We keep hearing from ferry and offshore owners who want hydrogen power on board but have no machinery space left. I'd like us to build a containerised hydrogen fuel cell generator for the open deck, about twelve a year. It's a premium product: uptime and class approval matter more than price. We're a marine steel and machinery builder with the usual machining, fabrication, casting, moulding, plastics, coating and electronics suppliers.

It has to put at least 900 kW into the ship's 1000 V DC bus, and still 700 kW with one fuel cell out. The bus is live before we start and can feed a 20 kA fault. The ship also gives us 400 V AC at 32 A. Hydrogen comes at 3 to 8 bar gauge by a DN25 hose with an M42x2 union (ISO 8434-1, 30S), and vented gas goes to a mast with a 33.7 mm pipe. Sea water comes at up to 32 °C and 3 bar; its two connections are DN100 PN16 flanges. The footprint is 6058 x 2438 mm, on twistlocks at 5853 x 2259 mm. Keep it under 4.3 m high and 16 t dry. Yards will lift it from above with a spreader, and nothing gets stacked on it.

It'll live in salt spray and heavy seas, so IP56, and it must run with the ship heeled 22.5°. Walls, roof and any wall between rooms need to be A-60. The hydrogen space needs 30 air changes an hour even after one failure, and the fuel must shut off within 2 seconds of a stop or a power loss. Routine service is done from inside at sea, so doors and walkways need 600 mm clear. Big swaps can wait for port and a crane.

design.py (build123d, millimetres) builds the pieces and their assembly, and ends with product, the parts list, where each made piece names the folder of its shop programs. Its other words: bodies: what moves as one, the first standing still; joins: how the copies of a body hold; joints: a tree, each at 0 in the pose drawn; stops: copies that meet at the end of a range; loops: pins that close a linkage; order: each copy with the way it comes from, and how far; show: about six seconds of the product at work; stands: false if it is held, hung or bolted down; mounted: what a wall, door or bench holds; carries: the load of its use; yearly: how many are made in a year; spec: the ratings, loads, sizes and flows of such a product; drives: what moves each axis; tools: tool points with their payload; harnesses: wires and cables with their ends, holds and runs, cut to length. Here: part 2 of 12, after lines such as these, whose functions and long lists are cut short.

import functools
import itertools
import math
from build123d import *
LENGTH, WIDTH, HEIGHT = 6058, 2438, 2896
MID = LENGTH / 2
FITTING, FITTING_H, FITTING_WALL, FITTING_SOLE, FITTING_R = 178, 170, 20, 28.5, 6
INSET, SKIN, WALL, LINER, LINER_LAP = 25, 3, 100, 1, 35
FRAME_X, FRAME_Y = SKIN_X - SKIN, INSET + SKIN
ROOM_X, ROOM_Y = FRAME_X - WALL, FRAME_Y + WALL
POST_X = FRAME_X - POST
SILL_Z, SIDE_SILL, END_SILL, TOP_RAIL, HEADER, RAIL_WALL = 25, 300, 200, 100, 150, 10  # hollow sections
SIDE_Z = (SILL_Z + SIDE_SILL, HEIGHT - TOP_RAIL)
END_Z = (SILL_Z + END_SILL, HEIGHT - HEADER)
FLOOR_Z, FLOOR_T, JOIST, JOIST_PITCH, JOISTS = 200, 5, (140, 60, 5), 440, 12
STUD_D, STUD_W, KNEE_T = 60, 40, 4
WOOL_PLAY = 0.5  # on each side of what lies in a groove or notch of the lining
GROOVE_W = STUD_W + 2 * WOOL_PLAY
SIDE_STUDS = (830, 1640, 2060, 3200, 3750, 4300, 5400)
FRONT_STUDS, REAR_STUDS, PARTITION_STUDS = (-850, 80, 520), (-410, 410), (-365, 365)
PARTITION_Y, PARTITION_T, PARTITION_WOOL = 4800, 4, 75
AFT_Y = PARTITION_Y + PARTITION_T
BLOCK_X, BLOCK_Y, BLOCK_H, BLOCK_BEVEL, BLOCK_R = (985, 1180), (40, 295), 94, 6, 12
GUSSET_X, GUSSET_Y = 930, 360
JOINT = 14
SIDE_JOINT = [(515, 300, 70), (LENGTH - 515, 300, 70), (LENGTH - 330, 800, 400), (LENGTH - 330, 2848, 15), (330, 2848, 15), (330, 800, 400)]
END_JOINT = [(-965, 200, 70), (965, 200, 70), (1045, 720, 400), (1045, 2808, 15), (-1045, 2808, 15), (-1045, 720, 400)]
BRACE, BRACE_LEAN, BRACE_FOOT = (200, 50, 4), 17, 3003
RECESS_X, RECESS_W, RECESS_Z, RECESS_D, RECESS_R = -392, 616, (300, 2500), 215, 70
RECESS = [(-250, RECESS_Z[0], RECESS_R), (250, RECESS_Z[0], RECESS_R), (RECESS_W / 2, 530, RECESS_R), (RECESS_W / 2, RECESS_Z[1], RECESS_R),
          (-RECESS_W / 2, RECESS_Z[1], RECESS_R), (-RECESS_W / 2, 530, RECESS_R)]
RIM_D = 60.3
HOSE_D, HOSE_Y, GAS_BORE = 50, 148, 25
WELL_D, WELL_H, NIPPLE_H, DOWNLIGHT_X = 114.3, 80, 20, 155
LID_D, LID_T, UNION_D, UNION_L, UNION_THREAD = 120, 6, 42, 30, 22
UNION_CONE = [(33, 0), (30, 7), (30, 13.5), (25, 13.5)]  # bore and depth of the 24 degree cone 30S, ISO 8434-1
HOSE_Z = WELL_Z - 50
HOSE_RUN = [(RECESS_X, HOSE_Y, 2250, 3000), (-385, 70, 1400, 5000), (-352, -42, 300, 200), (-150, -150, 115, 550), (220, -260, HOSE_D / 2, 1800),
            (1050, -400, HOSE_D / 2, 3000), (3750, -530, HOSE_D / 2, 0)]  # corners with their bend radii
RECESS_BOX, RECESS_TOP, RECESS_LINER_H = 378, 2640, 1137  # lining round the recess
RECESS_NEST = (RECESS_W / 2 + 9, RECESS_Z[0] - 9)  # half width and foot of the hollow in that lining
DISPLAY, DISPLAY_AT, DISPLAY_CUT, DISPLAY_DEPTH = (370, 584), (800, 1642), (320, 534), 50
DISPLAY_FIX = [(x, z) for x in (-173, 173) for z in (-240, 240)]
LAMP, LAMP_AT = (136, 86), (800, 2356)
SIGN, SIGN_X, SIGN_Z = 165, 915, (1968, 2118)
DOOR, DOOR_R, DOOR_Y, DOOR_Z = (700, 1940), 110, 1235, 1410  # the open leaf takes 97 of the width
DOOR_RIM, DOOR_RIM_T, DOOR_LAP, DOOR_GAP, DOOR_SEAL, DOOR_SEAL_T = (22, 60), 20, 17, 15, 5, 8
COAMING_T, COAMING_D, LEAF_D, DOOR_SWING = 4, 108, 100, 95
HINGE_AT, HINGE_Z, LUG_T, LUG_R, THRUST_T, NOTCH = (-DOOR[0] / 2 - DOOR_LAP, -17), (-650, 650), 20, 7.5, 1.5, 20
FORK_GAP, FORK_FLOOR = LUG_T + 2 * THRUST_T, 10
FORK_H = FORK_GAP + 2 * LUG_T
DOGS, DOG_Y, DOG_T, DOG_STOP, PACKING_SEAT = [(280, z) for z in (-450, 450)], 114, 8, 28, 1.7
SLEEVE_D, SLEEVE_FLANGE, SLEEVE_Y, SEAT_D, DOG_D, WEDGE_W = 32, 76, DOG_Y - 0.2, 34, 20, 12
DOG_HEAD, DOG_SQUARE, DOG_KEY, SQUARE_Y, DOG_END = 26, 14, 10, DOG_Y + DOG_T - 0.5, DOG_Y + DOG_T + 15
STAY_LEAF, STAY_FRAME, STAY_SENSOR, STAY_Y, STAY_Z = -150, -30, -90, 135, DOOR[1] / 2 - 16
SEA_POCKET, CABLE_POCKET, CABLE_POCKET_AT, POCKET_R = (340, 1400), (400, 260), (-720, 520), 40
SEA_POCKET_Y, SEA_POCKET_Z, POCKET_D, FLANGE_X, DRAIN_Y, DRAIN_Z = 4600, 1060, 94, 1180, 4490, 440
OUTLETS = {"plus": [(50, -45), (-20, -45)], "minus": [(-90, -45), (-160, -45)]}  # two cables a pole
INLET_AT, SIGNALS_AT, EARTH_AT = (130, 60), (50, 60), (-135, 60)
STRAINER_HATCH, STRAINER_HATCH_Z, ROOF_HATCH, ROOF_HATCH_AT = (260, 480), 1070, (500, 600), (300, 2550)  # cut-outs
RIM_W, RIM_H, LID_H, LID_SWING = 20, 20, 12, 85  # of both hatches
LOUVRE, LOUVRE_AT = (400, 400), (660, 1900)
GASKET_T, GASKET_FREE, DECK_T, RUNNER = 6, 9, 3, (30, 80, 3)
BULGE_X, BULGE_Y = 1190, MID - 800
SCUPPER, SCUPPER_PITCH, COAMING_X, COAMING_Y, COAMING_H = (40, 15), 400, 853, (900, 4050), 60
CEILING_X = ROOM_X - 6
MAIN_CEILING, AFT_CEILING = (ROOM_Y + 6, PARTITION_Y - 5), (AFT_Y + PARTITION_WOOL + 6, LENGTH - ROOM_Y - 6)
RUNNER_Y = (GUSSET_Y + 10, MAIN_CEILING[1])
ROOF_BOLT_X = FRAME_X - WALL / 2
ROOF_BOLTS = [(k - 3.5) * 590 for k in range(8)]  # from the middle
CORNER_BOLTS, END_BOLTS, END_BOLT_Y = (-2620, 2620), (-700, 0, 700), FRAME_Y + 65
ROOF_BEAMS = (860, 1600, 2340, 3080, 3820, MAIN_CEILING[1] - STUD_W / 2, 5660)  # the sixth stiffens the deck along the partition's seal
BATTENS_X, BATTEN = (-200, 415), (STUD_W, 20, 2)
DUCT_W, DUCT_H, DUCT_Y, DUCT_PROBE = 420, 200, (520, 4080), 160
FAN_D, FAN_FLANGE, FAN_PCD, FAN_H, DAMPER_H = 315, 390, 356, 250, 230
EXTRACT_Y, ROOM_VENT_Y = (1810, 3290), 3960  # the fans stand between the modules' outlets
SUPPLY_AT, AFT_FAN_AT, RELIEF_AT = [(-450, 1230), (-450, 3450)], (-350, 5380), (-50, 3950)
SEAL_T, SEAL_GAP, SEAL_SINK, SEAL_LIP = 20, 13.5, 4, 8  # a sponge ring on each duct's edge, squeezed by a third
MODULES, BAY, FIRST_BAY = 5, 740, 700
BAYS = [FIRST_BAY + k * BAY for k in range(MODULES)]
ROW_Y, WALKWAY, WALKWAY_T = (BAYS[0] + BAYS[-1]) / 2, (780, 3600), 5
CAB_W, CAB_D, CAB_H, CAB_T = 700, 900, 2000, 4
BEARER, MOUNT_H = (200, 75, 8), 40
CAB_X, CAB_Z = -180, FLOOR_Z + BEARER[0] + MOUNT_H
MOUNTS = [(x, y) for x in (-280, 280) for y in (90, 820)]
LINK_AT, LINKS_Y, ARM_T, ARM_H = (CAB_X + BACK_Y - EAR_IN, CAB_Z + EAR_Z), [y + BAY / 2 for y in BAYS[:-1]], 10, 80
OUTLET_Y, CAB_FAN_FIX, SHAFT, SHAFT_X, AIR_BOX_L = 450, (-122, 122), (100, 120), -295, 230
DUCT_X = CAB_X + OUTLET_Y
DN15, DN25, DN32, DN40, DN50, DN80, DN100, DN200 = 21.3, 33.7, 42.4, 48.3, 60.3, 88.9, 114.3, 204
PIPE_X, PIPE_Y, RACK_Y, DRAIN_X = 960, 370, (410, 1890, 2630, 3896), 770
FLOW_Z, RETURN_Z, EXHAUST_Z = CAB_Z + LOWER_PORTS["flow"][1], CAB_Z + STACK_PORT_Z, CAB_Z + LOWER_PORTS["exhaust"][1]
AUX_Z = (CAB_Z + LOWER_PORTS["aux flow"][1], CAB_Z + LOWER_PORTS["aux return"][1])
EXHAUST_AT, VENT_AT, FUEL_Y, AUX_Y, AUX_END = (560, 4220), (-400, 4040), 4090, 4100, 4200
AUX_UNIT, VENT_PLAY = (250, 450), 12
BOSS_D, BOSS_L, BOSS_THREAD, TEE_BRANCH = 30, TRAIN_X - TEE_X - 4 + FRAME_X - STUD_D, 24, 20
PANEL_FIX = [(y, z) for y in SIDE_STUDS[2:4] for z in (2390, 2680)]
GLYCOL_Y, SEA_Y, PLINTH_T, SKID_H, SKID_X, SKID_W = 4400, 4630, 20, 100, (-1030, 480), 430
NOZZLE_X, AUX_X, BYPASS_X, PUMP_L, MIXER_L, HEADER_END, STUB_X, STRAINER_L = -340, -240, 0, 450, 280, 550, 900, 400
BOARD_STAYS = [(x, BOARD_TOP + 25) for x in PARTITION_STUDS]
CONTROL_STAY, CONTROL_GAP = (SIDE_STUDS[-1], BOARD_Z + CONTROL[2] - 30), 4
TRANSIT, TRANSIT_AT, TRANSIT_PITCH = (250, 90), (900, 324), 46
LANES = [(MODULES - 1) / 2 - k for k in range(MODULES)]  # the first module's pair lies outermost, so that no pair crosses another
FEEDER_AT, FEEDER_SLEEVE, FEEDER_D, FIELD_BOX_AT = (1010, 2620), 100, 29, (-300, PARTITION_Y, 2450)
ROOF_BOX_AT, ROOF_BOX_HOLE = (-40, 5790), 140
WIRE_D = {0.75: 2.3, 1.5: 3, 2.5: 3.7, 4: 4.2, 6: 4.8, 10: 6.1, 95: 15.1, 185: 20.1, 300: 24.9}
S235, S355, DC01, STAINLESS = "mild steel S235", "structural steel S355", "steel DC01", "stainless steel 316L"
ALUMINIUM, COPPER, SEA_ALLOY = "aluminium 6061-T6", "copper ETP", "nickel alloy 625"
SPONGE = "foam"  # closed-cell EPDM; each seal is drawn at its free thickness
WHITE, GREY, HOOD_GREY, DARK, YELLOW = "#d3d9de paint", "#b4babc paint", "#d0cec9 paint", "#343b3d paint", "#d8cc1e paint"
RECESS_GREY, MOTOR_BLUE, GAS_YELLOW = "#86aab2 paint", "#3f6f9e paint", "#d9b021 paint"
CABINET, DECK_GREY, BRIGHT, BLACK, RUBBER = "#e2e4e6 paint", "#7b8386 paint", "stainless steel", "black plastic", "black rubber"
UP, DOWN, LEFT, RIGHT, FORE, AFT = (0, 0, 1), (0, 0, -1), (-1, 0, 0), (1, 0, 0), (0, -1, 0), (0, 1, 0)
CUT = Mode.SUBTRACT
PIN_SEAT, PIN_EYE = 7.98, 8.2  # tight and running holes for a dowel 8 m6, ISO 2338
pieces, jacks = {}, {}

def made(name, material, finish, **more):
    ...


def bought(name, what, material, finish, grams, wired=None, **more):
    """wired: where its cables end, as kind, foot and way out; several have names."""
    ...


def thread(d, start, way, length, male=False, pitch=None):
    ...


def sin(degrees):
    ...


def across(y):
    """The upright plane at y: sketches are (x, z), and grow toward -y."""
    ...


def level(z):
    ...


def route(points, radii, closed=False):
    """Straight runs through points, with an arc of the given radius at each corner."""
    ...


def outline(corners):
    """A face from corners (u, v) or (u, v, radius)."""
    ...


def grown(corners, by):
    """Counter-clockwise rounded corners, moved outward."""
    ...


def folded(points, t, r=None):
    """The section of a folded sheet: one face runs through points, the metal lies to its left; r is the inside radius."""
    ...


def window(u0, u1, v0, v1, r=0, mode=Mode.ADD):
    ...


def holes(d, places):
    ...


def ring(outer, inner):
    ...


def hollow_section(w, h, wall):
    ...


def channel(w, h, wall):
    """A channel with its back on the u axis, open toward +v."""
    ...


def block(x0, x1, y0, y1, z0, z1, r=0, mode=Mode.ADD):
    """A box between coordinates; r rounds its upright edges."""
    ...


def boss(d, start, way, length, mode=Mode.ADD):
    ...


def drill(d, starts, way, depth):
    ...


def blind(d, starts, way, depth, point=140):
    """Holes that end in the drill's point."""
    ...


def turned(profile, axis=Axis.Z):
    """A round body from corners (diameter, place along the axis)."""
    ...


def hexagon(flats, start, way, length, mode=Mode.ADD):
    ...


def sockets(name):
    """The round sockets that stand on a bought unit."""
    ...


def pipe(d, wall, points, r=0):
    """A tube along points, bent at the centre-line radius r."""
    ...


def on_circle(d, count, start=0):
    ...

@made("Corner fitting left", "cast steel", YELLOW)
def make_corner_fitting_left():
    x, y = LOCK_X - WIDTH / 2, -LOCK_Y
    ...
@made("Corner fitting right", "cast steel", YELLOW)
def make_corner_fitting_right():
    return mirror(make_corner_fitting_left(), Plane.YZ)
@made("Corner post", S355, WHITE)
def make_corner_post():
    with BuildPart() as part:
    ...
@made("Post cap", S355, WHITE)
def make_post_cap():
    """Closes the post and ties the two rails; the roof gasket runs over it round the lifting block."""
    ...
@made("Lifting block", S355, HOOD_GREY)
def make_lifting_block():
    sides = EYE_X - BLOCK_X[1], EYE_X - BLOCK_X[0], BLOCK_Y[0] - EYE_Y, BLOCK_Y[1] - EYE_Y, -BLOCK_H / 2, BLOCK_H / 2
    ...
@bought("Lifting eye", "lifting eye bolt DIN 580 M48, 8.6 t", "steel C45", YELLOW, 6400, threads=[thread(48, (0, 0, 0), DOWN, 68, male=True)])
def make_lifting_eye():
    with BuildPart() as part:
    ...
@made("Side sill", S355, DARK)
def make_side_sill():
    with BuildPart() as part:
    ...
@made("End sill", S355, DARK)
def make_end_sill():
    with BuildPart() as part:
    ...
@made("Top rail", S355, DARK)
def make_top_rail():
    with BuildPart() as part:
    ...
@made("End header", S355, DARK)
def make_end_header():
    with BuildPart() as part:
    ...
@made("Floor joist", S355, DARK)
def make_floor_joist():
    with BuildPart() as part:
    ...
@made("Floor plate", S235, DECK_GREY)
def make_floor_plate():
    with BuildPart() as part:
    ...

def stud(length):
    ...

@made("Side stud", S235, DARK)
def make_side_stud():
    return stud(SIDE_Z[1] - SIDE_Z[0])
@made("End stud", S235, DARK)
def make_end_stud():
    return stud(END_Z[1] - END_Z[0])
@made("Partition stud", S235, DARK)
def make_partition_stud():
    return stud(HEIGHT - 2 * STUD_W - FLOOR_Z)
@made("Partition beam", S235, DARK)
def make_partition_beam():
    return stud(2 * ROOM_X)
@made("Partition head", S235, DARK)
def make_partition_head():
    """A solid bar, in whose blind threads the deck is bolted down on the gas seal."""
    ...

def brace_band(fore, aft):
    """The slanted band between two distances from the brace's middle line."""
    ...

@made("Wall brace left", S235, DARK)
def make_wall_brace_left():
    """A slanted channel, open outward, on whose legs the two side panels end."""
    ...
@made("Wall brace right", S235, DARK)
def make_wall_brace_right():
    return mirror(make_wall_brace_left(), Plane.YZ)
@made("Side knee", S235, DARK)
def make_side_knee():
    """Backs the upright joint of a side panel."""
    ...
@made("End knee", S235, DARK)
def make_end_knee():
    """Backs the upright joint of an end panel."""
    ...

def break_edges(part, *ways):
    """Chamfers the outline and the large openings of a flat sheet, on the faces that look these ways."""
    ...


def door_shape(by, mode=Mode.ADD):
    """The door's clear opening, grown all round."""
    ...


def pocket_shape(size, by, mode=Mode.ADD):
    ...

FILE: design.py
@made("Side surround", S235, WHITE)
def make_side_surround():
    with BuildPart() as part:
        with BuildSketch():
            window(FRAME_Y + 16, LENGTH - FRAME_Y - 16, FITTING_H, HEIGHT)
            window(FITTING, LENGTH - FITTING, SILL_Z, HEIGHT)
            add(outline(grown(SIDE_JOINT, JOINT / 2)), mode=CUT)
        extrude(amount=SKIN)
        break_edges(part, UP, DOWN)
    return part.part


@made("End surround", S235, GREY)
def make_end_surround():
    with BuildPart() as part:
        with BuildSketch():
            window(16 - FRAME_X, FRAME_X - 16, FITTING_H, HEIGHT)
            window(-POST_X, POST_X, SILL_Z, HEIGHT)
            add(outline(grown(END_JOINT, JOINT / 2)), mode=CUT)
        extrude(amount=SKIN)
        break_edges(part, UP, DOWN)
    return part.part


def side_field(side):
    """The side wall's field before (-1) or behind (1) the brace."""
    add(outline(grown(SIDE_JOINT, -JOINT / 2)))
    add(brace_band(*sorted((side * (BRACE[0] / 2 - BRACE[2]), side * LENGTH))), mode=Mode.INTERSECT)


@made("Door side panel", S235, GREY)
def make_door_side_panel():
    with BuildPart() as part:
        with BuildSketch():
            side_field(-1)
            with Locations((DOOR_Y, DOOR_Z)):
                door_shape(0, CUT)
        extrude(amount=SKIN)
        break_edges(part, DOWN)
    return part.part


@made("Long side panel", S235, WHITE)
def make_long_side_panel():
    with BuildPart() as part:
        with BuildSketch():
            side_field(1)
        extrude(amount=SKIN)
        break_edges(part, DOWN)
    return part.part


@made("Short side panel", S235, GREY)
def make_short_side_panel():
    with BuildPart() as part:
        with BuildSketch():
            side_field(-1)
        extrude(amount=SKIN)
        break_edges(part, UP)
    return part.part


@made("Sea side panel", S235, WHITE)
def make_sea_side_panel():
    with BuildPart() as part:
        with BuildSketch():
            side_field(1)
            with Locations((SEA_POCKET_Y, SEA_POCKET_Z)):
                pocket_shape(SEA_POCKET, 0, CUT)
        extrude(amount=SKIN)
        break_edges(part, UP)
    return part.part


@made("Front panel", S235, GREY)
def make_front_panel():
    with BuildPart() as part:
        with BuildSketch():
            add(outline(grown(END_JOINT, -JOINT / 2)))
            with Locations((RECESS_X, 0)):
                add(outline(grown(RECESS, SKIN + RIM_D / 2)), mode=CUT)
            with Locations(DISPLAY_AT):
                RectangleRounded(*DISPLAY_CUT, 10, mode=CUT)
                holes(6.6, DISPLAY_FIX)
            holes(20.4, [LAMP_AT])
        extrude(amount=SKIN)
        break_edges(part, UP)
    return part.part


@made("Rear panel", S235, GREY)
def make_rear_panel():
    with BuildPart() as part:
        with BuildSketch():
            add(outline(grown(END_JOINT, -JOINT / 2)))
            rear_openings(0, 0)
        extrude(amount=SKIN)
        break_edges(part, DOWN)
    return part.part


def rear_openings(door, pocket):
    with Locations((0, DOOR_Z)):
        door_shape(door, CUT)
    with Locations(CABLE_POCKET_AT):
        pocket_shape(CABLE_POCKET, pocket, CUT)
    with Locations(LOUVRE_AT):
        RectangleRounded(LOUVRE[0] + 2, LOUVRE[1] + 2, 10, mode=CUT)


def partition_openings(by):
    with Locations(TRANSIT_AT):
        RectangleRounded(TRANSIT[0] + 2 * by, TRANSIT[1] + 2 * by, 12, mode=CUT)
    holes(DN25 + 2 * by, [(PIPE_X, z) for z in AUX_Z])
    holes(FEEDER_SLEEVE + 2 * by, [FEEDER_AT])


@made("Partition", S235, CABINET)
def make_partition():
    with BuildPart() as part:
        with BuildSketch():
            window(-ROOM_X, ROOM_X, FLOOR_Z, HEIGHT)
            window(-FRAME_X, FRAME_X, *SIDE_Z)
            partition_openings(0.1)
        extrude(amount=PARTITION_T)
    return part.part


# ---- Hose recess, about its middle line on the wall's outer face

def rim_path():
    """Corners of the rim's centre line, from its seam at the top, and their radius."""
    corners = grown(RECESS, SKIN + RIM_D / 2)
    top, r = corners[3][1:]
    return [(-0.5, top, 0), *[(u, v, 0) for u, v, _ in corners[4:] + corners[:4]], (0.5, top, 0)], r


@made("Recess rim", S235, GREY)
def make_recess_rim():
    """A hoop of tube that rounds the mouth, so that the hose can't chafe."""
    with BuildPart() as part:
        pipe(RIM_D, 4, *rim_path())
    return part.part


@made("Recess wall", S235, RECESS_GREY)
def make_recess_wall():
    with BuildPart() as part:
        with BuildSketch(across(RECESS_D)):
            add(outline(grown(RECESS, SKIN)))
            add(outline(RECESS), mode=CUT)
            window(-0.25, 0.25, 0, RECESS_Z[0] + 1, mode=CUT)  # welded seam
        extrude(amount=RECESS_D - SKIN - RIM_D / 2)
        drill(WELL_D - 4, [(0, HOSE_Y - INSET, RECESS_Z[1])], UP, SKIN)
        drill(20.4, [(x, HOSE_Y - INSET, RECESS_Z[1]) for x in (-DOWNLIGHT_X, DOWNLIGHT_X)], UP, SKIN)
    return part.part


@made("Recess back", S235, RECESS_GREY)
def make_recess_back():
    with BuildPart() as part:
        with BuildSketch():
            add(outline(grown(RECESS, SKIN + 5)))
        extrude(amount=SKIN)
    return part.part


@made("Inlet well", STAINLESS, BRIGHT)
def make_inlet_well():
    with BuildPart() as part:
        pipe(WELL_D, 2, [(0, 0, 0), (0, 0, WELL_H)])
    return part.part


@made("Inlet nipple", STAINLESS, BRIGHT, threads=[thread(UNION_D, (0, 0, -UNION_L), UP, UNION_THREAD, male=True, pitch=2)])
def make_inlet_nipple():
    """Lid of the well with a male M42 x 2 hose union (ISO 8434-1, 30S) below and a bevelled weld end above."""
    relief = UNION_THREAD - UNION_L
    with BuildPart() as part:
        turned([(UNION_D - 3, -UNION_L), (UNION_D, 1.5 - UNION_L), (UNION_D, relief), (UNION_D - 3, relief), (UNION_D - 3, 0), (LID_D, 0), (LID_D, LID_T), (DN25, LID_T),
                (DN25, NIPPLE_H - 1), (DN25 - 2, NIPPLE_H), (GAS_BORE, NIPPLE_H), *[(d, depth - UNION_L) for d, depth in UNION_CONE[::-1]]])
    return part.part


@bought("Hose union", "swivel nut M42x2 with sealing cone and crimp ferrule for hydrogen hose DN25", STAINLESS, BRIGHT, 600, threads=[thread(42, (0, 0, 0), DOWN, 20, pitch=2)])
def make_hose_union():
    """A split tubular spanner reaches its nut up the well."""
    with BuildPart() as part:
        hexagon(55, (0, 0, 0), DOWN, 30)
        boss(HOSE_D + 4, (0, 0, -30), DOWN, 55)
        drill(UNION_D, [(0, 0, 0)], DOWN, 20)
        turned([(0, -20), *[(d - 0.1, depth - 20) for d, depth in UNION_CONE[:2]], (0, UNION_CONE[1][1] - 20)])
        drill(HOSE_D, [(0, 0, -40)], DOWN, 45)
        Hole(25 / 2)
    return part.part


@bought("Hydrogen hose", "hydrogen hose DN25, 20 bar, antistatic, with chafing cover", "rubber NBR", "#0d5560 plastic", 9000, flexible=True)
def make_hydrogen_hose():
    """Hangs down the recess, bends over its rim and runs along the deck to the gas store."""
    top = Vector(RECESS_X, HOSE_Y, HOSE_Z)
    with BuildPart() as part:
        with BuildSketch():
            ring(HOSE_D, 25)
        sweep(path=route([(0, 0, 0), *[Vector(p[:3]) - top for p in HOSE_RUN]], [0, *[p[3] for p in HOSE_RUN]]))
    return part.part


@bought("Recess light", "LED lamp Ex mb 24 V 6 W, flat, M20 stem, lead with M12 plug", "PC", "#d8ffff plastic", 250, threads=[thread(20, (0, 0, 0), UP, 20, male=True, pitch=1.5)],
        wired=("lead", (0, 0, 20), UP))
def make_recess_light():
    with BuildPart() as part:
        block(-70, 70, -60, 60, -12, 0, r=20)
        chamfer(part.edges().group_by(Axis.Z)[0], 4)
        boss(20, (0, 0, 0), UP, 20)
    return part.part


@bought("Status lamp", "LED lamp Ex mb 24 V 5 W, oval, M20 stem, lead with M12 plug", "PC", "white plastic", 300, threads=[thread(20, (0, 0, 0), DOWN, 20, male=True, pitch=1.5)],
        wired=("lead", (0, 0, -20), DOWN))
def make_status_lamp():
    with BuildPart() as part:
        with BuildSketch():
            SlotOverall(*LAMP, rotation=90)
        extrude(amount=16)
        fillet(part.edges().group_by(Axis.Z)[-1], 10)
        boss(20, (0, 0, 0), DOWN, 20)
    return part.part


@bought("Lock nut", "lock nut M20x1.5 with collar", "brass C360", "nickel", 16, threads=[thread(20, (0, 0, 0), UP, 6, pitch=1.5)])
def make_lock_nut():
    with BuildPart() as part:
        hexagon(26, (0, 0, 0), UP, 6)
        boss(34, (0, 0, 0), UP, 1.5)
        Hole(20 / 2)
    return part.part


@bought("Display", "outdoor display 24 inch, Ex ec, IP66, 24 V 60 W, with gasket and lead with M12 plug", "glass", "#aeb6dc plastic", 11000,
        threads=[thread(6, (x, y, 0), UP, 8) for x, y in DISPLAY_FIX], wired=("lead", (0, 0, -DISPLAY_DEPTH), DOWN))
def make_display():
    with BuildPart() as part:
        with BuildSketch():
            RectangleRounded(*DISPLAY, 22)
        extrude(amount=10)
        with BuildSketch(level(10)):
            RectangleRounded(DISPLAY[0] - 24, DISPLAY[1] - 24, 12)
        extrude(amount=-1, mode=CUT)
        with BuildSketch():
            RectangleRounded(DISPLAY_CUT[0] - 2, DISPLAY_CUT[1] - 2, 10)
        extrude(amount=-DISPLAY_DEPTH)
        drill(6, [(x, y, 0) for x, y in DISPLAY_FIX], UP, 8)
    return part.part


@bought("Display screw", "hexagon spacer bolt M6 x 10, 10 across flats, 115 long", "stainless steel 316", BRIGHT, 80, threads=[thread(6, (0, 0, 0), DOWN, 10, male=True)])
def make_display_screw():
    """Its long head stands through the wall's lining into the room."""
    with BuildPart() as part:
        hexagon(10, (0, 0, 0), UP, 115)
        boss(6, (0, 0, 0), DOWN, 10)
    return part.part


@made("Warning sign", "aluminium 5052-H32", "#c9b21c paint")
def make_warning_sign():
    with BuildPart() as part:
        with BuildSketch():
            add(outline([(-SIGN / 2, 0, 8), (SIGN / 2, 0, 8), (0, SIGN * sin(60), 8)]))
        extrude(amount=1)
    return part.part


# ---- Pockets for the ship's connections

def pocket_wall(size):
    with BuildPart() as part:
        with BuildSketch():
            pocket_shape(size, SKIN)
            pocket_shape(size, 0, CUT)
            window(-0.25, 0.25, 0, size[1], mode=CUT)  # welded seam
        extrude(amount=POCKET_D)
    return part.part


@made("Sea pocket wall", S235, WHITE)
def make_sea_pocket_wall():
    return pocket_wall(SEA_POCKET)


@made("Cable pocket wall", S235, GREY)
def make_cable_pocket_wall():
    return pocket_wall(CABLE_POCKET)


@made("Sea pocket plate", S235, WHITE)
def make_sea_pocket_plate():
    with BuildPart() as part:
        with BuildSketch():
            pocket_shape(SEA_POCKET, SKIN)
            holes(DN100 + 0.2, [(SEA_Y - SEA_POCKET_Y, z - SEA_POCKET_Z) for z in (FLOW_Z, RETURN_Z)])
            holes(DN25 + 0.2, [(DRAIN_Y - SEA_POCKET_Y, DRAIN_Z - SEA_POCKET_Z)])
            with Locations((0, STRAINER_HATCH_Z - SEA_POCKET_Z)):
                RectangleRounded(*STRAINER_HATCH, POCKET_R, mode=CUT)
        extrude(amount=WALL - POCKET_D)
    return part.part


def service_hatch(name, size, finish, grams):
    return bought(name, f"gas-tight weld-in hatch {size[0]} x {size[1]} with gasket, friction hinges and two dogs for a key", S235, finish, grams)


def lid_pivot(size):
    return 0, size[1] / 2 + RIM_W - 2, RIM_H + LID_H / 2


def hatch_coaming(size):
    (w, h), (_, y, z) = size, lid_pivot(size)
    with BuildPart() as part:
        for by, low, high in ((RIM_W, 0, 4), (0, -SKIN, RIM_H)):
            block(-w / 2 - by, w / 2 + by, -h / 2 - by, h / 2 + by, low, high, r=POCKET_R + by)
        block(5 - w / 2, w / 2 - 5, 5 - h / 2, h / 2 - 5, -SKIN, RIM_H, r=POCKET_R - 5, mode=CUT)
        for x in (-w / 4, w / 4):
            for u in (x - 25, x + 15):
                block(u, u + 10, y - 8, y + 8, 3, z + 8)
            boss(8, (x - 15, y, z), RIGHT, 30)
    return part.part


def hatch_lid(size):
    (w, h), (_, y, z) = size, lid_pivot(size)
    with BuildPart() as part:
        block(-w / 2 - 4, w / 2 + 4, -h / 2 - 4, h / 2 + 4, RIM_H, RIM_H + LID_H, r=POCKET_R + 4)
        block(6 - w / 2, w / 2 - 6, 6 - h / 2, h / 2 - 6, RIM_H, RIM_H + LID_H - 3, r=POCKET_R - 6, mode=CUT)
        for x in (-w / 4, w / 4):
            block(x - 14.9, x + 14.9, h / 2, y, z - 4, z + 4)
            boss(14, (x - 14.9, y, z), RIGHT, 29.8)
            boss(30, (x, 30 - h / 2, RIM_H + LID_H), UP, 3)
            hexagon(13, (x, 30 - h / 2, RIM_H + LID_H), UP, 12)
        drill(8.1, [(-w, y, z)], RIGHT, 2 * w)
    return part.part


@service_hatch("Strainer hatch frame", STRAINER_HATCH, WHITE, 2400)
def make_strainer_hatch_frame():
    """The strainer's lid is within an arm's length of it, and its basket passes."""
    return hatch_coaming(STRAINER_HATCH)


@service_hatch("Strainer hatch lid", STRAINER_HATCH, WHITE, 4200)
def make_strainer_hatch_lid():
    return hatch_lid(STRAINER_HATCH)


@bought("Outlet louvre", "weld-in storm louvre 400 x 400 with overpressure flap 50 Pa and A-60 fire damper on a fusible link", S235, GREY, 10000)
def make_outlet_louvre():
    """The electrical room's air leaves by it; its flap holds the room above the pressure outside."""
    (w, h), depth = LOUVRE, SKIN + WALL + LINER
    with BuildPart() as part:
        block(-w / 2, w / 2, -h / 2, h / 2, -depth, 0, r=10)
        block(-w / 2 - 25, w / 2 + 25, -h / 2 - 25, h / 2 + 25, 0, 4, r=10)
        block(3 - w / 2, w / 2 - 3, 3 - h / 2, h / 2 - 3, -depth, 4, r=7, mode=CUT)
        with Locations((0, 0, -24)), GridLocations(0, 40, 1, 9):
            Box(w - 2, 2, 64, rotation=(45, 0, 0))
        with Locations((0, 0, -75)), GridLocations(0, 95, 1, 4):
            Box(w - 2, 1, 90, rotation=(65, 0, 0))
    return part.part


@made("Sea stub", SEA_ALLOY, BRIGHT)
def make_sea_stub():
    """Runs through to its flange's face, so that warm sea water wets nothing that it pits."""
    with BuildPart() as part:
        pipe(DN100, 3.6, [(0, 0, 0), (FLANGE_X - STUB_X, 0, 0)])
    return part.part


@made("Sea flange", STAINLESS, BRIGHT)
def make_sea_flange():  # EN 1092-1 type 01, DN100 PN16
    with BuildPart() as part:
        with BuildSketch():
            ring(220, DN100 + 0.2)
            holes(18, on_circle(180, 8, 22.5))
        extrude(amount=20)
    return part.part


@made("Gland plate", STAINLESS, BRIGHT, threads=[thread(20, (*SIGNALS_AT, 0), UP, WALL - POCKET_D, pitch=1.5)])
def make_gland_plate():
    with BuildPart() as part:
        with BuildSketch():
            pocket_shape(CABLE_POCKET, SKIN)
            holes(40.3, [*OUTLETS["plus"], *OUTLETS["minus"], INLET_AT])  # gland holes M40, EN 62444
            holes(20, [SIGNALS_AT])
            holes(13, [EARTH_AT])
        extrude(amount=WALL - POCKET_D)
    return part.part


def bulkhead_socket(stem, shell):
    """A capped socket outside, its terminals behind a threaded stem."""
    with BuildPart() as part:
        boss(stem, (0, 0, 0), DOWN, 14)
        boss(stem - 4, (0, 0, 0), DOWN, 35)
        hexagon(shell + 4, (0, 0, 0), UP, 8)
        boss(shell, (0, 0, 8), UP, 40)
        boss(shell + 5, (0, 0, 40), UP, 22)
        chamfer(part.edges().sort_by(Axis.Z)[-1], 3)
    return part.part


def bulkhead(name, what, finish, grams, stem):
    return bought(name, f"{what}, IP67, with cap, stem M{stem}x1.5", "brass C360", finish, grams, ("screw", (0, 0, -35), DOWN),
                  threads=[thread(stem, (0, 0, 0), DOWN, 14, male=True, pitch=1.5)])


@bulkhead("Power socket", "single-pole keyed socket 1500 V 660 A, insulated and finger-safe", "#e4701e plastic", 750, 40)
def make_power_socket():
    return bulkhead_socket(40, 46)


@bulkhead("Supply inlet", "appliance inlet 400 V 32 A, three poles and earth", "nickel", 420, 40)
def make_supply_inlet():
    return bulkhead_socket(40, 52)


@bulkhead("Signal socket", "socket for the ship's data bus and emergency stop, six poles", "nickel", 110, 20)
def make_signal_socket():
    return bulkhead_socket(20, 24)


@bought("Socket nut", "lock nut M40x1.5", "brass C360", "nickel", 35, threads=[thread(40, (0, 0, 0), UP, 6, pitch=1.5)])
def make_socket_nut():
    with BuildPart() as part:
        hexagon(46, (0, 0, 0), UP, 6)
        Hole(40 / 2)
    return part.part


@bought("Cable transit", "gas-tight A-60 cable transit, weld-in frame with sealing blocks", S235, "#2b66b1 paint", 6500)
def make_cable_transit():  # one bore for each module's three cores
    with BuildPart() as part:
        with BuildSketch():
            RectangleRounded(*TRANSIT, 12)
            holes(2 * WIRE_D[185], [(lane * TRANSIT_PITCH, 0) for lane in LANES])
        extrude(amount=100)
    return part.part


@bought("Feeder transit", "gas-tight A-60 cable transit, round weld-in sleeve with sealing blocks", S235, "#2b66b1 paint", 2200)
def make_feeder_transit():  # one bore for its five cables
    with BuildPart() as part:
        with BuildSketch():
            ring(FEEDER_SLEEVE, FEEDER_D)
        extrude(amount=100)
        for x, y in on_circle(72, 4, 45):
            hexagon(10, (x, y, 100), UP, 4)
    return part.part


# ---- A-60 lining: wool over the studs, behind a sheet liner

def wool(name):
    return made(name, "ceramic fibre board", "#e3dcc0 plastic")


def stud_grooves(face, places, z):
    """Grooves for upright studs, in the face of a slab at that height of its own z."""
    for u in places:
        block(u - GROOVE_W / 2, u + GROOVE_W / 2, *z, face - STUD_D, face + STUD_D, mode=CUT)


@wool("Door wall wool")
def make_door_wall_wool():
    with BuildPart() as part:
        with BuildSketch(level(KNEE_T)):
            window(FITTING, PARTITION_Y, *SIDE_Z)
            door_wall_openings()
        extrude(amount=WALL - KNEE_T)
        stud_grooves(0, SIDE_STUDS[:-1], SIDE_Z)
        extrude(brace_band(-BRACE[0] / 2 - 1, BRACE[0] / 2 + 1), amount=BRACE[1], both=True, mode=CUT)
    return part.part


def door_wall_openings():
    with Locations((DOOR_Y, DOOR_Z)):
        door_shape(COAMING_T + 1, CUT)
    holes(32, PANEL_FIX)


def sea_wall_openings(stay_top):
    with Locations((SEA_POCKET_Y, SEA_POCKET_Z)):
        pocket_shape(SEA_POCKET, SKIN + 1, CUT)
    for y in LINKS_Y:
        window(y - ARM_T, y + ARM_T, LINK_AT[1] - ARM_H / 2 - 3, stay_top, mode=CUT)


@wool("Sea wall wool")
def make_sea_wall_wool():
    with BuildPart() as part:
        with BuildSketch(level(-WALL)):
            window(FITTING, PARTITION_Y, *SIDE_Z)
            sea_wall_openings(HEIGHT)
        extrude(amount=WALL - KNEE_T)
        stud_grooves(0, SIDE_STUDS[:-1], SIDE_Z)
        extrude(brace_band(-BRACE[0] / 2 - 1, BRACE[0] / 2 + 1), amount=BRACE[1], both=True, mode=CUT)
    return part.part


@wool("Aft side wool")
def make_aft_side_wool():
    half = (SIDE_Z[1] - SIDE_Z[0]) / 2
    with BuildPart() as part:
        block(AFT_Y, LENGTH - FITTING, -half, half, KNEE_T, WALL)
        stud_grooves(0, SIDE_STUDS[-1:], (-half, half))
    return part.part


@wool("Control wall wool")
def make_control_wall_wool():
    with BuildPart() as part:
        add(make_aft_side_wool())
        drill(BOSS_D + 2, [(CONTROL_STAY[0], sum(SIDE_Z) / 2 - CONTROL_STAY[1], 0)], UP, WALL)
    return part.part


def front_openings():
    window(RECESS_X - RECESS_BOX, RECESS_X + RECESS_BOX, 0, RECESS_TOP, mode=CUT)
    holes(40, [LAMP_AT, DISPLAY_AT])
    with Locations(DISPLAY_AT):
        holes(18, DISPLAY_FIX)


@wool("Front wool")
def make_front_wool():
    with BuildPart() as part:
        with BuildSketch(level(-WALL)):
            window(-POST_X, POST_X, *END_Z)
            front_openings()
        extrude(amount=WALL - KNEE_T)
        stud_grooves(0, FRONT_STUDS, END_Z)
        with BuildSketch(), Locations(DISPLAY_AT):
            RectangleRounded(*DISPLAY, 22)
        extrude(amount=-DISPLAY_DEPTH, mode=CUT)
    return part.part


@wool("Recess wool")
def make_recess_wool():
    with BuildPart() as part:
        block(WOOL_PLAY - RECESS_BOX, RECESS_BOX - WOOL_PLAY, 70, RECESS_D + SKIN + 50, END_Z[0], RECESS_Z[1])
        with BuildSketch(across(RECESS_D + SKIN)):
            window(-RECESS_NEST[0], RECESS_NEST[0], RECESS_NEST[1], HEIGHT, 25)
        extrude(amount=RECESS_D, mode=CUT)
    return part.part


@wool("Rear wool")
def make_rear_wool():
    with BuildPart() as part:
        with BuildSketch(level(KNEE_T)):
            window(-POST_X, POST_X, *END_Z)
            rear_openings(COAMING_T + 1, SKIN + 1)
        extrude(amount=WALL - KNEE_T)
        stud_grooves(0, REAR_STUDS, END_Z)
    return part.part


def lining_openings():
    partition_openings(1)
    holes(BOSS_D + 2, BOARD_STAYS)


@wool("Partition wool")
def make_partition_wool():
    z = (FLOOR_Z + STUD_W, HEIGHT - STUD_W)
    with BuildPart() as part:
        with BuildSketch():
            window(LINER - ROOM_X, ROOM_X - LINER, *z)
            lining_openings()
        extrude(amount=-PARTITION_WOOL)
        stud_grooves(0, PARTITION_STUDS, z)
    return part.part


def liner(u0, u1, z0, z1, openings=None):
    with BuildPart() as part:
        with BuildSketch():
            window(u0, u1, z0, z1)
            if openings:
                openings()
        extrude(amount=LINER)
    return part.part


@made("Door wall liner", DC01, CABINET)
def make_door_wall_liner():
    return liner(FITTING + 2, PARTITION_Y - 2, SIDE_Z[0] - LINER_LAP, SIDE_Z[1] + LINER_LAP, door_wall_openings)


@made("Sea wall liner", DC01, CABINET)
def make_sea_wall_liner():
    return liner(FITTING + 2, PARTITION_Y - 2, SIDE_Z[0] - LINER_LAP, SIDE_Z[1] + LINER_LAP, lambda: sea_wall_openings(LINK_AT[1] + ARM_H / 2 + 3))


@made("Aft side liner", DC01, CABINET)
def make_aft_side_liner():
    return liner(AFT_Y + PARTITION_WOOL + 3, LENGTH - FITTING - 2, SIDE_Z[0] - LINER_LAP, SIDE_Z[1] + LINER_LAP)


@made("Control wall liner", DC01, CABINET)
def make_control_wall_liner():
    with BuildPart() as part:
        add(make_aft_side_liner())
        drill(BOSS_D + 2, [(*CONTROL_STAY, 0)], UP, LINER)
    return part.part


@made("Front liner", DC01, CABINET)
def make_front_liner():
    return liner(2 - POST_X, POST_X - 2, END_Z[0] - 20, END_Z[1] + LINER_LAP, front_openings)


@made("Rear liner", DC01, CABINET)
def make_rear_liner():
    return liner(2 - POST_X, POST_X - 2, END_Z[0] - 20, END_Z[1] + LINER_LAP, lambda: rear_openings(COAMING_T + 1, SKIN + 1))


@made("Partition liner", DC01, CABINET)
def make_partition_liner():
    return liner(LINER - ROOM_X, ROOM_X - LINER, FLOOR_Z, HEIGHT - STUD_W, lining_openings)


@made("Recess liner", DC01, CABINET)
def make_recess_liner():
    wall, back = ROOM_Y + LINER - INSET, RECESS_D + SKIN + 50
    x = RECESS_BOX + 1
    with BuildPart() as part:
        with BuildSketch(level(END_Z[0])):
            add(folded([(-x - 25, wall), (-x, wall), (-x, back), (x, back), (x, wall), (x + 25, wall)], LINER, LINER))
        extrude(amount=RECESS_LINER_H)
    return part.part


# ---- Foundations

@made("Module bearer", S355, DECK_GREY)
def make_module_bearer():
    with BuildPart() as part:
        with BuildSketch(Plane.XZ):
            with Locations(Pos(BEARER[1] / 2 + 5, 0) * Rot(0, 0, 90)):
                add(channel(*BEARER))
        extrude(amount=MODULES * BAY / 2, both=True)
        drill(13.5, [(0, y - ROW_Y + x, 0) for y in BAYS for x, _ in MOUNTS[::2]], UP, BEARER[0])
    return part.part


@made("Walkway plate", S235, DECK_GREY)
def make_walkway_plate():
    half = WALKWAY[0] / 2
    with BuildPart() as part:
        with BuildSketch(Plane.XZ):
            add(folded([(half, 0), (half, BEARER[0]), (-half, BEARER[0]), (-half, 0)], WALKWAY_T))
        extrude(amount=WALKWAY[1] / 2, both=True)
        with BuildSketch(level(BEARER[0])):
            with GridLocations(240, 150, 3, 24):
                Rectangle(160, 16)
        extrude(amount=-WALKWAY_T, mode=CUT)
    return part.part


# ================================================================ Doors

@made("Door rim", S235, "#e4e8ea paint")
def make_door_rim():
    with BuildPart() as part:
        with BuildSketch(across(0)):
            door_shape(DOOR_RIM[1])
            door_shape(DOOR_RIM[0], CUT)
            with Locations(*[(HINGE_AT[0], z) for z in HINGE_Z]):
                Rectangle(2 * NOTCH, FORK_H, mode=CUT)
        extrude(amount=DOOR_RIM_T)
        break_edges(part, FORE)
    return part.part


def door_band(by, t, y0, y1):
    with BuildPart() as part:
        with BuildSketch(across(y1)):
            door_shape(by + t)
            door_shape(by, CUT)
            window(-0.25, 0.25, -DOOR[1], 0, mode=CUT)  # welded seam
        extrude(amount=y1 - y0)
    return part.part


@made("Door coaming", S235, WHITE)
def make_door_coaming():
    return door_band(0, COAMING_T, SKIN, COAMING_D)


@made("Door seal", SPONGE, RUBBER)
def make_door_seal():
    """The dogs squeeze it by three eighths."""
    with BuildPart() as part:
        with BuildSketch(across(-DOOR_SEAL / 2)):
            door_shape(DOOR_LAP - 2)
            door_shape(0, CUT)
        extrude(amount=DOOR_SEAL_T / 2, both=True)
    return part.part


@made("Door leaf", S235, GREY)
def make_door_leaf():
    with BuildPart() as part:
        with BuildSketch(across(-DOOR_SEAL)):
            door_shape(DOOR_LAP)
            holes(DOG_HEAD + 1, DOGS)
        extrude(amount=SKIN)
        break_edges(part, FORE, AFT)
    return part.part


@made("Door edge", S235, CABINET)
def make_door_edge():
    return door_band(-DOOR_GAP - 2, 2, -DOOR_SEAL, LEAF_D - 2)


@wool("Door wool")
def make_door_wool():
    with BuildPart() as part:
        with BuildSketch(across(LEAF_D - 2)):
            door_shape(-DOOR_GAP - 2.5)
            holes(33, DOGS)
        extrude(amount=LEAF_D - 2 + DOOR_SEAL)
    return part.part


@made("Door inner plate", S235, CABINET)
def make_door_inner_plate():
    with BuildPart() as part:
        with BuildSketch(across(LEAF_D)):
            door_shape(-DOOR_GAP)
            holes(32.2, DOGS)
        extrude(amount=2)
    return part.part


def lug_eye(toward, side):
    """Where a line from a point touches the lug's eye; side 1 is counter-clockwise of it."""
    turn = math.degrees(math.acos(LUG_R / math.hypot(*toward)))
    return tuple(Vector(toward).normalized().rotate(Axis.Z, side * turn) * LUG_R)[:2]


@made("Frame hinge lug", STAINLESS, "#e4e8ea paint")
def make_frame_hinge_lug():
    """A fork, so that both seats of the pin lie in one piece."""
    wall, toe = -HINGE_AT[1], (NOTCH, -3)
    with BuildPart() as part:
        with BuildSketch() as face:
            Circle(LUG_R)
            add(outline([lug_eye(toe, -1), toe, (NOTCH, wall), (2, wall), (2, 0)]))
            fillet(face.vertices().sort_by_distance((2, LUG_R))[0], 6)
            holes(PIN_SEAT, [(0, 0)])
        extrude(amount=FORK_H / 2, both=True)
        block(-NOTCH, NOTCH, -NOTCH, FORK_FLOOR, -FORK_GAP / 2, FORK_GAP / 2, mode=CUT)
    return part.part


@made("Leaf hinge lug", STAINLESS, GREY)
def make_leaf_hinge_lug():
    face = -HINGE_AT[1] - DOOR_SEAL - SKIN
    toe = (-45, face - 5)
    with BuildPart() as part:
        with BuildSketch():
            Circle(LUG_R)
            add(outline([lug_eye(toe, 1), lug_eye((0, face), -1), (0, face), (toe[0], face), toe]))
            holes(PIN_EYE, [(0, 0)])
        extrude(amount=LUG_T / 2, both=True)
    return part.part


@bought("Hinge pin", "hinge pin 8 m6 x 60, one end knurled over 15", "stainless steel 316", BRIGHT, 24)
def make_hinge_pin():
    with BuildPart() as part:
        boss(8, (0, 0, 0), UP, 3 * LUG_T)
    return part.part


@bought("Thrust washer", "bronze thrust washer 8.2 x 15 x 1.5", "phosphor bronze", "bronze", 2)
def make_thrust_washer():
    with BuildPart() as part:
        with BuildSketch():
            ring(2 * LUG_R, PIN_EYE)
        extrude(amount=THRUST_T)
    return part.part


@made("Dog sleeve", STAINLESS, BRIGHT)
def make_dog_sleeve():
    seat = DOG_Y - PACKING_SEAT
    with BuildPart() as part:
        turned([(DOG_D + 1, -DOOR_SEAL), (SLEEVE_D - 1, -DOOR_SEAL), (SLEEVE_D, 0.5 - DOOR_SEAL), (SLEEVE_D, LEAF_D), (SLEEVE_FLANGE, LEAF_D), (SLEEVE_FLANGE, SLEEVE_Y - 1),
                (SLEEVE_FLANGE - 2, SLEEVE_Y), (SEAT_D, SLEEVE_Y), (SEAT_D, seat), (DOG_D, seat), (DOG_D, 0.5 - DOOR_SEAL)], Axis.Y)
        drill(PIN_SEAT, [(0, DOG_Y, DOG_STOP)], FORE, DOG_Y - LEAF_D)
    return part.part


@bought("Dog packing", "EPDM sealing washer 20 x 32 x 2", "rubber EPDM", RUBBER, 1.2)
def make_dog_packing():
    """Seals the spindle and brakes the lever."""
    with BuildPart() as part:
        with BuildSketch():
            ring(32, DOG_D)
        extrude(amount=2)
    return part.part


@made("Dog spindle", "bronze CuAl10", "nickel")
def make_dog_spindle():
    """Flush outside, with a socket for a 10 mm key; a square carries the lever."""
    face, journal = -DOOR_SEAL - SKIN, DOG_D - 0.1
    with BuildPart() as part:
        turned([(0, face), (DOG_HEAD - 1, face), (DOG_HEAD, face + 0.5), (DOG_HEAD, -DOOR_SEAL), (journal, -DOOR_SEAL), (journal, SQUARE_Y), (8, SQUARE_Y),
                (8, SQUARE_Y + 2.5), (10, SQUARE_Y + 2.5), (10, DOG_END - 1), (8, DOG_END), (0, DOG_END)], Axis.Y)
        with BuildSketch(across(SQUARE_Y)):
            Circle(DOG_D)
            Rectangle(DOG_SQUARE, DOG_SQUARE, mode=CUT)
        extrude(amount=SQUARE_Y - DOG_Y, mode=CUT)
        blind(DOG_KEY + 0.2, [(0, face, 0)], AFT, DOG_KEY + 3)
        hexagon(DOG_KEY, (0, face, 0), AFT, DOG_KEY, CUT)
    return part.part


@made("Dog lever", STAINLESS, BRIGHT)
def make_dog_lever():
    """Tongue and handle in one; a pin in the arc slot stops it shut and open."""
    with BuildPart() as part:
        with BuildSketch(across(DOG_Y + DOG_T)):
            Circle(42)
            window(0, 88, -15, 15, 6)
            window(-13, 13, -190, 0, 10)
            Rectangle(DOG_SQUARE + 0.3, DOG_SQUARE + 0.3, mode=CUT)
            SlotArc(Edge.make_circle(DOG_STOP, start_angle=90, end_angle=180), 8.2, mode=CUT)
        extrude(amount=DOG_T)
    return part.part


def make_dog_stop():
    with BuildPart() as part:
        boss(8, (0, 0, 0), UP, 20)
    return part.part


pieces["Dog stop"] = {"bought": "ISO2338 8x20", "material": "stainless steel 316"}


@made("Dog wedge", STAINLESS, BRIGHT)
def make_dog_wedge():
    """The tongue climbs its ramp and draws the leaf onto the seal."""
    with BuildPart() as part:
        with BuildSketch(Plane.YZ):
            add(outline([(COAMING_D, -60), (COAMING_D + 1.5, -60), (DOG_Y, -15), (DOG_Y, 20), (COAMING_D, 20)]))
        extrude(amount=WEDGE_W)
    return part.part

def stay_reach():
    """Least and greatest distance between the stay's two pins as the door swings."""
    leaf, frame = (Vector(x - HINGE_AT[0], STAY_Y - HINGE_AT[1]) for x in (STAY_LEAF, STAY_FRAME))
    return math.floor(frame.length - leaf.length) - 3, round((leaf.rotate(Axis.Z, -DOOR_SWING) - frame).length, 1)


@made("Door stay", "phosphor bronze", "bronze")
def make_door_stay():
    """Bronze, so that it slides on its stainless pins without galling."""
    near, far = stay_reach()
    with BuildPart() as part:
        with BuildSketch():
            with Locations((-far / 2, 0)):
                SlotCenterToCenter(far, 32)
            with Locations((-(far + near) / 2, 0)):
                SlotCenterToCenter(far - near, 12.3, mode=CUT)
            holes(12.3, [(0, 0)])
        extrude(amount=5)
    return part.part


def door_lug(*tapped):
    """A plate with tapped holes (x, d) in a row."""
    x0, x1 = tapped[0][0] - 20, tapped[-1][0] + 20
    with BuildPart() as part:
        with BuildSketch():
            add(outline([(x0, LEAF_D - STAY_Y), (x1, LEAF_D - STAY_Y), (x1, 18, 12), (x0, 18, 12)]))
            for x, d in tapped:
                holes(d, [(x, 0)])
        extrude(amount=10)
    return part.part


@made("Stay lug", S235, CABINET)
def make_stay_lug():
    return door_lug((0, 10))


@made("Interlock lug", S235, CABINET, threads=[thread(12, (STAY_SENSOR, 0, 0), UP, 10, pitch=1)])
def make_interlock_lug():
    """Carries the stay's fixed pin and the sensor."""
    return door_lug((STAY_SENSOR, 12), (STAY_FRAME, 10))


@bought("Door interlock", "inductive safety sensor M12x1, range 4 on all metals, Ex ia, 24 V 0.5 W", STAINLESS, YELLOW, 25, threads=[thread(12, (0, 0, 1), UP, 9, male=True, pitch=1)],
        wired=("lead", (0, 0, 51), UP))
def make_door_interlock():
    """Senses the solid part of the stay, which swings from under it before the leaf is out of its coaming."""
    with BuildPart() as part:
        boss(12, (0, 0, 1), UP, 50)
        hexagon(17, (0, 0, 10), UP, 4)
    return part.part


@bought("Stay pin", "shoulder screw 12 x 6, M10, low head", "stainless steel 316", BRIGHT, 20, threads=[thread(10, (0, 0, 0), DOWN, 10, male=True)])
def make_stay_pin():
    with BuildPart() as part:
        boss(10, (0, 0, 0), DOWN, 10)
        boss(12, (0, 0, 0), UP, 6)
        boss(20, (0, 0, 6), UP, 4)
        hexagon(6, (0, 0, 10), DOWN, 4, CUT)
    return part.part


# ================================================================ Roof deck

def roof_field(x, y0, y1, notch_x, notch_y, mode=Mode.ADD):
    """A field of the roof, notched where it reaches the corners."""
    fore = [(notch_x, y0), (notch_x, notch_y), (x, notch_y)] if y0 < notch_y else [(x, y0)]
    aft = [(x, LENGTH - notch_y), (notch_x, LENGTH - notch_y), (notch_x, y1)] if y1 > LENGTH - notch_y else [(x, y1)]
    add(outline(fore + aft + [(-u, v) for u, v in (fore + aft)[::-1]]), mode=mode)


def roof_openings(by, lip=0):
    """Module outlets and air shafts, room extract, exhaust, vent, air supplies and the cable box; a lip is left over each duct's seal."""
    holes(DN200 - 4 + 2 * (by - lip), [*[(DUCT_X, y) for y in BAYS], EXHAUST_AT])
    holes(DN200 - 4 + 2 * by, [(DUCT_X, ROOM_VENT_Y)])
    holes(FAN_D + 2 * by, [*SUPPLY_AT, AFT_FAN_AT])
    holes(DN25 + 2 * (VENT_PLAY + by), [VENT_AT])
    holes(ROOF_BOX_HOLE + 2 * by, [ROOF_BOX_AT])
    with Locations(*[(CAB_X + CAB_D + SHAFT[1] / 2, y - SHAFT_X) for y in BAYS]):
        RectangleRounded(SHAFT[1] - 6 + 2 * (by - lip), SHAFT[0] - 6 + 2 * (by - lip), 5 + by, mode=CUT)


def roof_bolts():
    """Those that hold hood and deck; those that hold the deck alone, at its corners, its ends and over the partition."""
    through_hood, corners = ([(side * ROOF_BOLT_X, MID + y) for side in (-1, 1) for y in row] for row in (ROOF_BOLTS, CORNER_BOLTS))
    return through_hood, corners + [(x, y) for x in END_BOLTS for y in (END_BOLT_Y, AFT_Y + STUD_D / 2, LENGTH - END_BOLT_Y)]


@bought("Roof gasket", "EPDM sponge strip 9 thick, joined to a frame, with a steel spacer ring 6 high in each bolt hole", SPONGE, RUBBER, 2200)
def make_roof_gasket():  # the bolts squeeze it by a third, down to its rings, which are drawn as one with it
    with BuildPart() as part:
        with BuildSketch(level(GASKET_T / 2)):
            roof_field(BULGE_X, FRAME_Y + 2, LENGTH - FRAME_Y - 2, BLOCK_X[0], BLOCK_Y[1])
            roof_field(ROOM_X + 16, ROOM_Y - 16, AFT_Y, GUSSET_X + 8, GUSSET_Y - 8, CUT)
            roof_field(ROOM_X + 16, AFT_Y + STUD_D, LENGTH - ROOM_Y + 16, GUSSET_X + 8, GUSSET_Y - 8, CUT)
            holes(12, sum(roof_bolts(), []))
        extrude(amount=GASKET_FREE / 2, both=True)
    return part.part


@made("Roof deck", S235, DECK_GREY)
def make_roof_deck():
    with BuildPart() as part:
        with BuildSketch():
            roof_field(BULGE_X, FRAME_Y + 4, LENGTH - FRAME_Y - 4, BLOCK_X[0] - 2, BLOCK_Y[1] + 2)
            roof_openings(0, SEAL_LIP)
            holes(12, sum(roof_bolts(), []))
        extrude(amount=DECK_T)
        break_edges(part, UP)
    return part.part


@made("Roof beam", S235, DARK)
def make_roof_beam():
    return stud(2 * CEILING_X - 10)


def ceiling_wool(y0, y1, thick):
    with BuildPart() as part:
        with BuildSketch():
            roof_field(CEILING_X - 3, y0, y1, GUSSET_X - 5, GUSSET_Y + 5)
            roof_openings(16)
        extrude(amount=-thick)
        for y in ROOF_BEAMS:
            block(-CEILING_X, CEILING_X, y - GROOVE_W / 2, y + GROOVE_W / 2, -STUD_D, 0, mode=CUT)
    return part.part


@wool("Main ceiling wool")
def make_main_ceiling_wool():
    with BuildPart() as part:
        add(ceiling_wool(*MAIN_CEILING, RUNNER[1] - RUNNER[2]))
        for x in BATTENS_X:
            block(x - GROOVE_W / 2, x + GROOVE_W / 2, 0, LENGTH, -RUNNER[1], 1 - STUD_D, mode=CUT)
    return part.part


@wool("Aft ceiling wool")
def make_aft_ceiling_wool():
    return ceiling_wool(*AFT_CEILING, RUNNER[1])


@made("Ceiling runner", S235, DARK)
def make_ceiling_runner():
    """An angle that hangs from the deck and carries the ceiling's edge."""
    w, h, wall = RUNNER
    with BuildPart() as part:
        with BuildSketch(Plane.XZ):
            add(outline([(0, 0), (w, 0), (w, wall), (wall, wall), (wall, h), (0, h)]))
        extrude(amount=(RUNNER_Y[1] - RUNNER_Y[0]) / 2, both=True)
    return part.part


@made("Ceiling batten", S235, DARK)
def make_ceiling_batten():
    """Runs under the roof beams; the ceiling is plug-welded to it."""
    with BuildPart() as part:
        with BuildSketch(Plane.XZ):
            hollow_section(*BATTEN)
        extrude(amount=(MAIN_CEILING[1] - MAIN_CEILING[0]) / 2, both=True)
    return part.part


@made("Main ceiling", DC01, CABINET)
def make_main_ceiling():
    with BuildPart() as part:
        with BuildSketch():
            roof_field(CEILING_X, *MAIN_CEILING, GUSSET_X - 5, GUSSET_Y + 5)
            roof_openings(16)
        extrude(amount=-LINER)
    return part.part


@made("Aft ceiling", DC01, CABINET)
def make_aft_ceiling():
    """A shallow pan whose edges are welded to the deck."""
    depth, (y0, y1) = RUNNER[1] + LINER, AFT_CEILING
    with BuildPart() as part:
        with BuildSketch(across(y1)):
            add(folded([(-CEILING_X, 0), (-CEILING_X, -depth), (CEILING_X, -depth), (CEILING_X, 0)], LINER))
        extrude(amount=y1 - y0)
        with BuildSketch():
            roof_field(CEILING_X + 1, y0, y1, GUSSET_X - 5, GUSSET_Y + 5)
            roof_openings(16)
        extrude(amount=-depth, mode=Mode.INTERSECT)
    return part.part


@made("Extract duct", S235, DECK_GREY)
def make_extract_duct():
    half = DUCT_W / 2
    with BuildPart() as part:
        with BuildSketch(across(DUCT_Y[1])):
            add(folded([(half, 0), (half, DUCT_H), (-half, DUCT_H), (-half, 0)], 3))
        extrude(amount=DUCT_Y[1] - DUCT_Y[0])
        drill(FAN_D, [(0, y, DUCT_H) for y in EXTRACT_Y], DOWN, 3)
        for y in (DUCT_Y[0] + 40, *EXTRACT_Y, DUCT_Y[1] - 40):  # weep notches
            block(-half, 3 - half, y - 15, y + 15, 0, 6, mode=CUT)
    return part.part


@made("Duct end", S235, DECK_GREY, threads=[thread(20, (0, DUCT_PROBE, 0), UP, 6, pitch=1.5)])
def make_duct_end():
    """Its ear takes a shackle to lift the roof deck."""
    half = DUCT_W / 2 + 5
    with BuildPart() as part:
        with BuildSketch():
            add(outline([(-half, 0), (half, 0), (half, DUCT_H + 5, 5), (100 - half, DUCT_H + 90, 20), (-half, DUCT_H + 90, 20)]))
            holes(30, [(50 - half, DUCT_H + 45)])
            holes(20, [(0, DUCT_PROBE)])
        extrude(amount=6)
    return part.part


@bought("Duct probe", "air flow and hydrogen probe Ex ia 24 V 2 W, M20", STAINLESS, YELLOW, 500, threads=[thread(20, (0, 0, 0), DOWN, 12, male=True, pitch=1.5)],
        wired=("M12 4", (0, 0, 54), UP))
def make_duct_probe():
    with BuildPart() as part:
        boss(20, (0, 0, 0), DOWN, 12)
        boss(12, (0, 0, 0), DOWN, 120)
        hexagon(32, (0, 0, 0), UP, 14)
        boss(50, (0, 0, 14), UP, 40)
        sockets("Duct probe")
    return part.part


@made("Shaft coaming", S235, DECK_GREY)
def make_shaft_coaming():
    """With the extract duct it walls in the five process air holes against water on the deck."""
    near, (fore, aft) = DUCT_X + DUCT_W / 2, COAMING_Y
    with BuildPart() as part:
        with BuildSketch():
            add(folded([(near, fore), (COAMING_X, fore), (COAMING_X, aft), (near, aft)], 3))
        extrude(amount=COAMING_H)
    return part.part
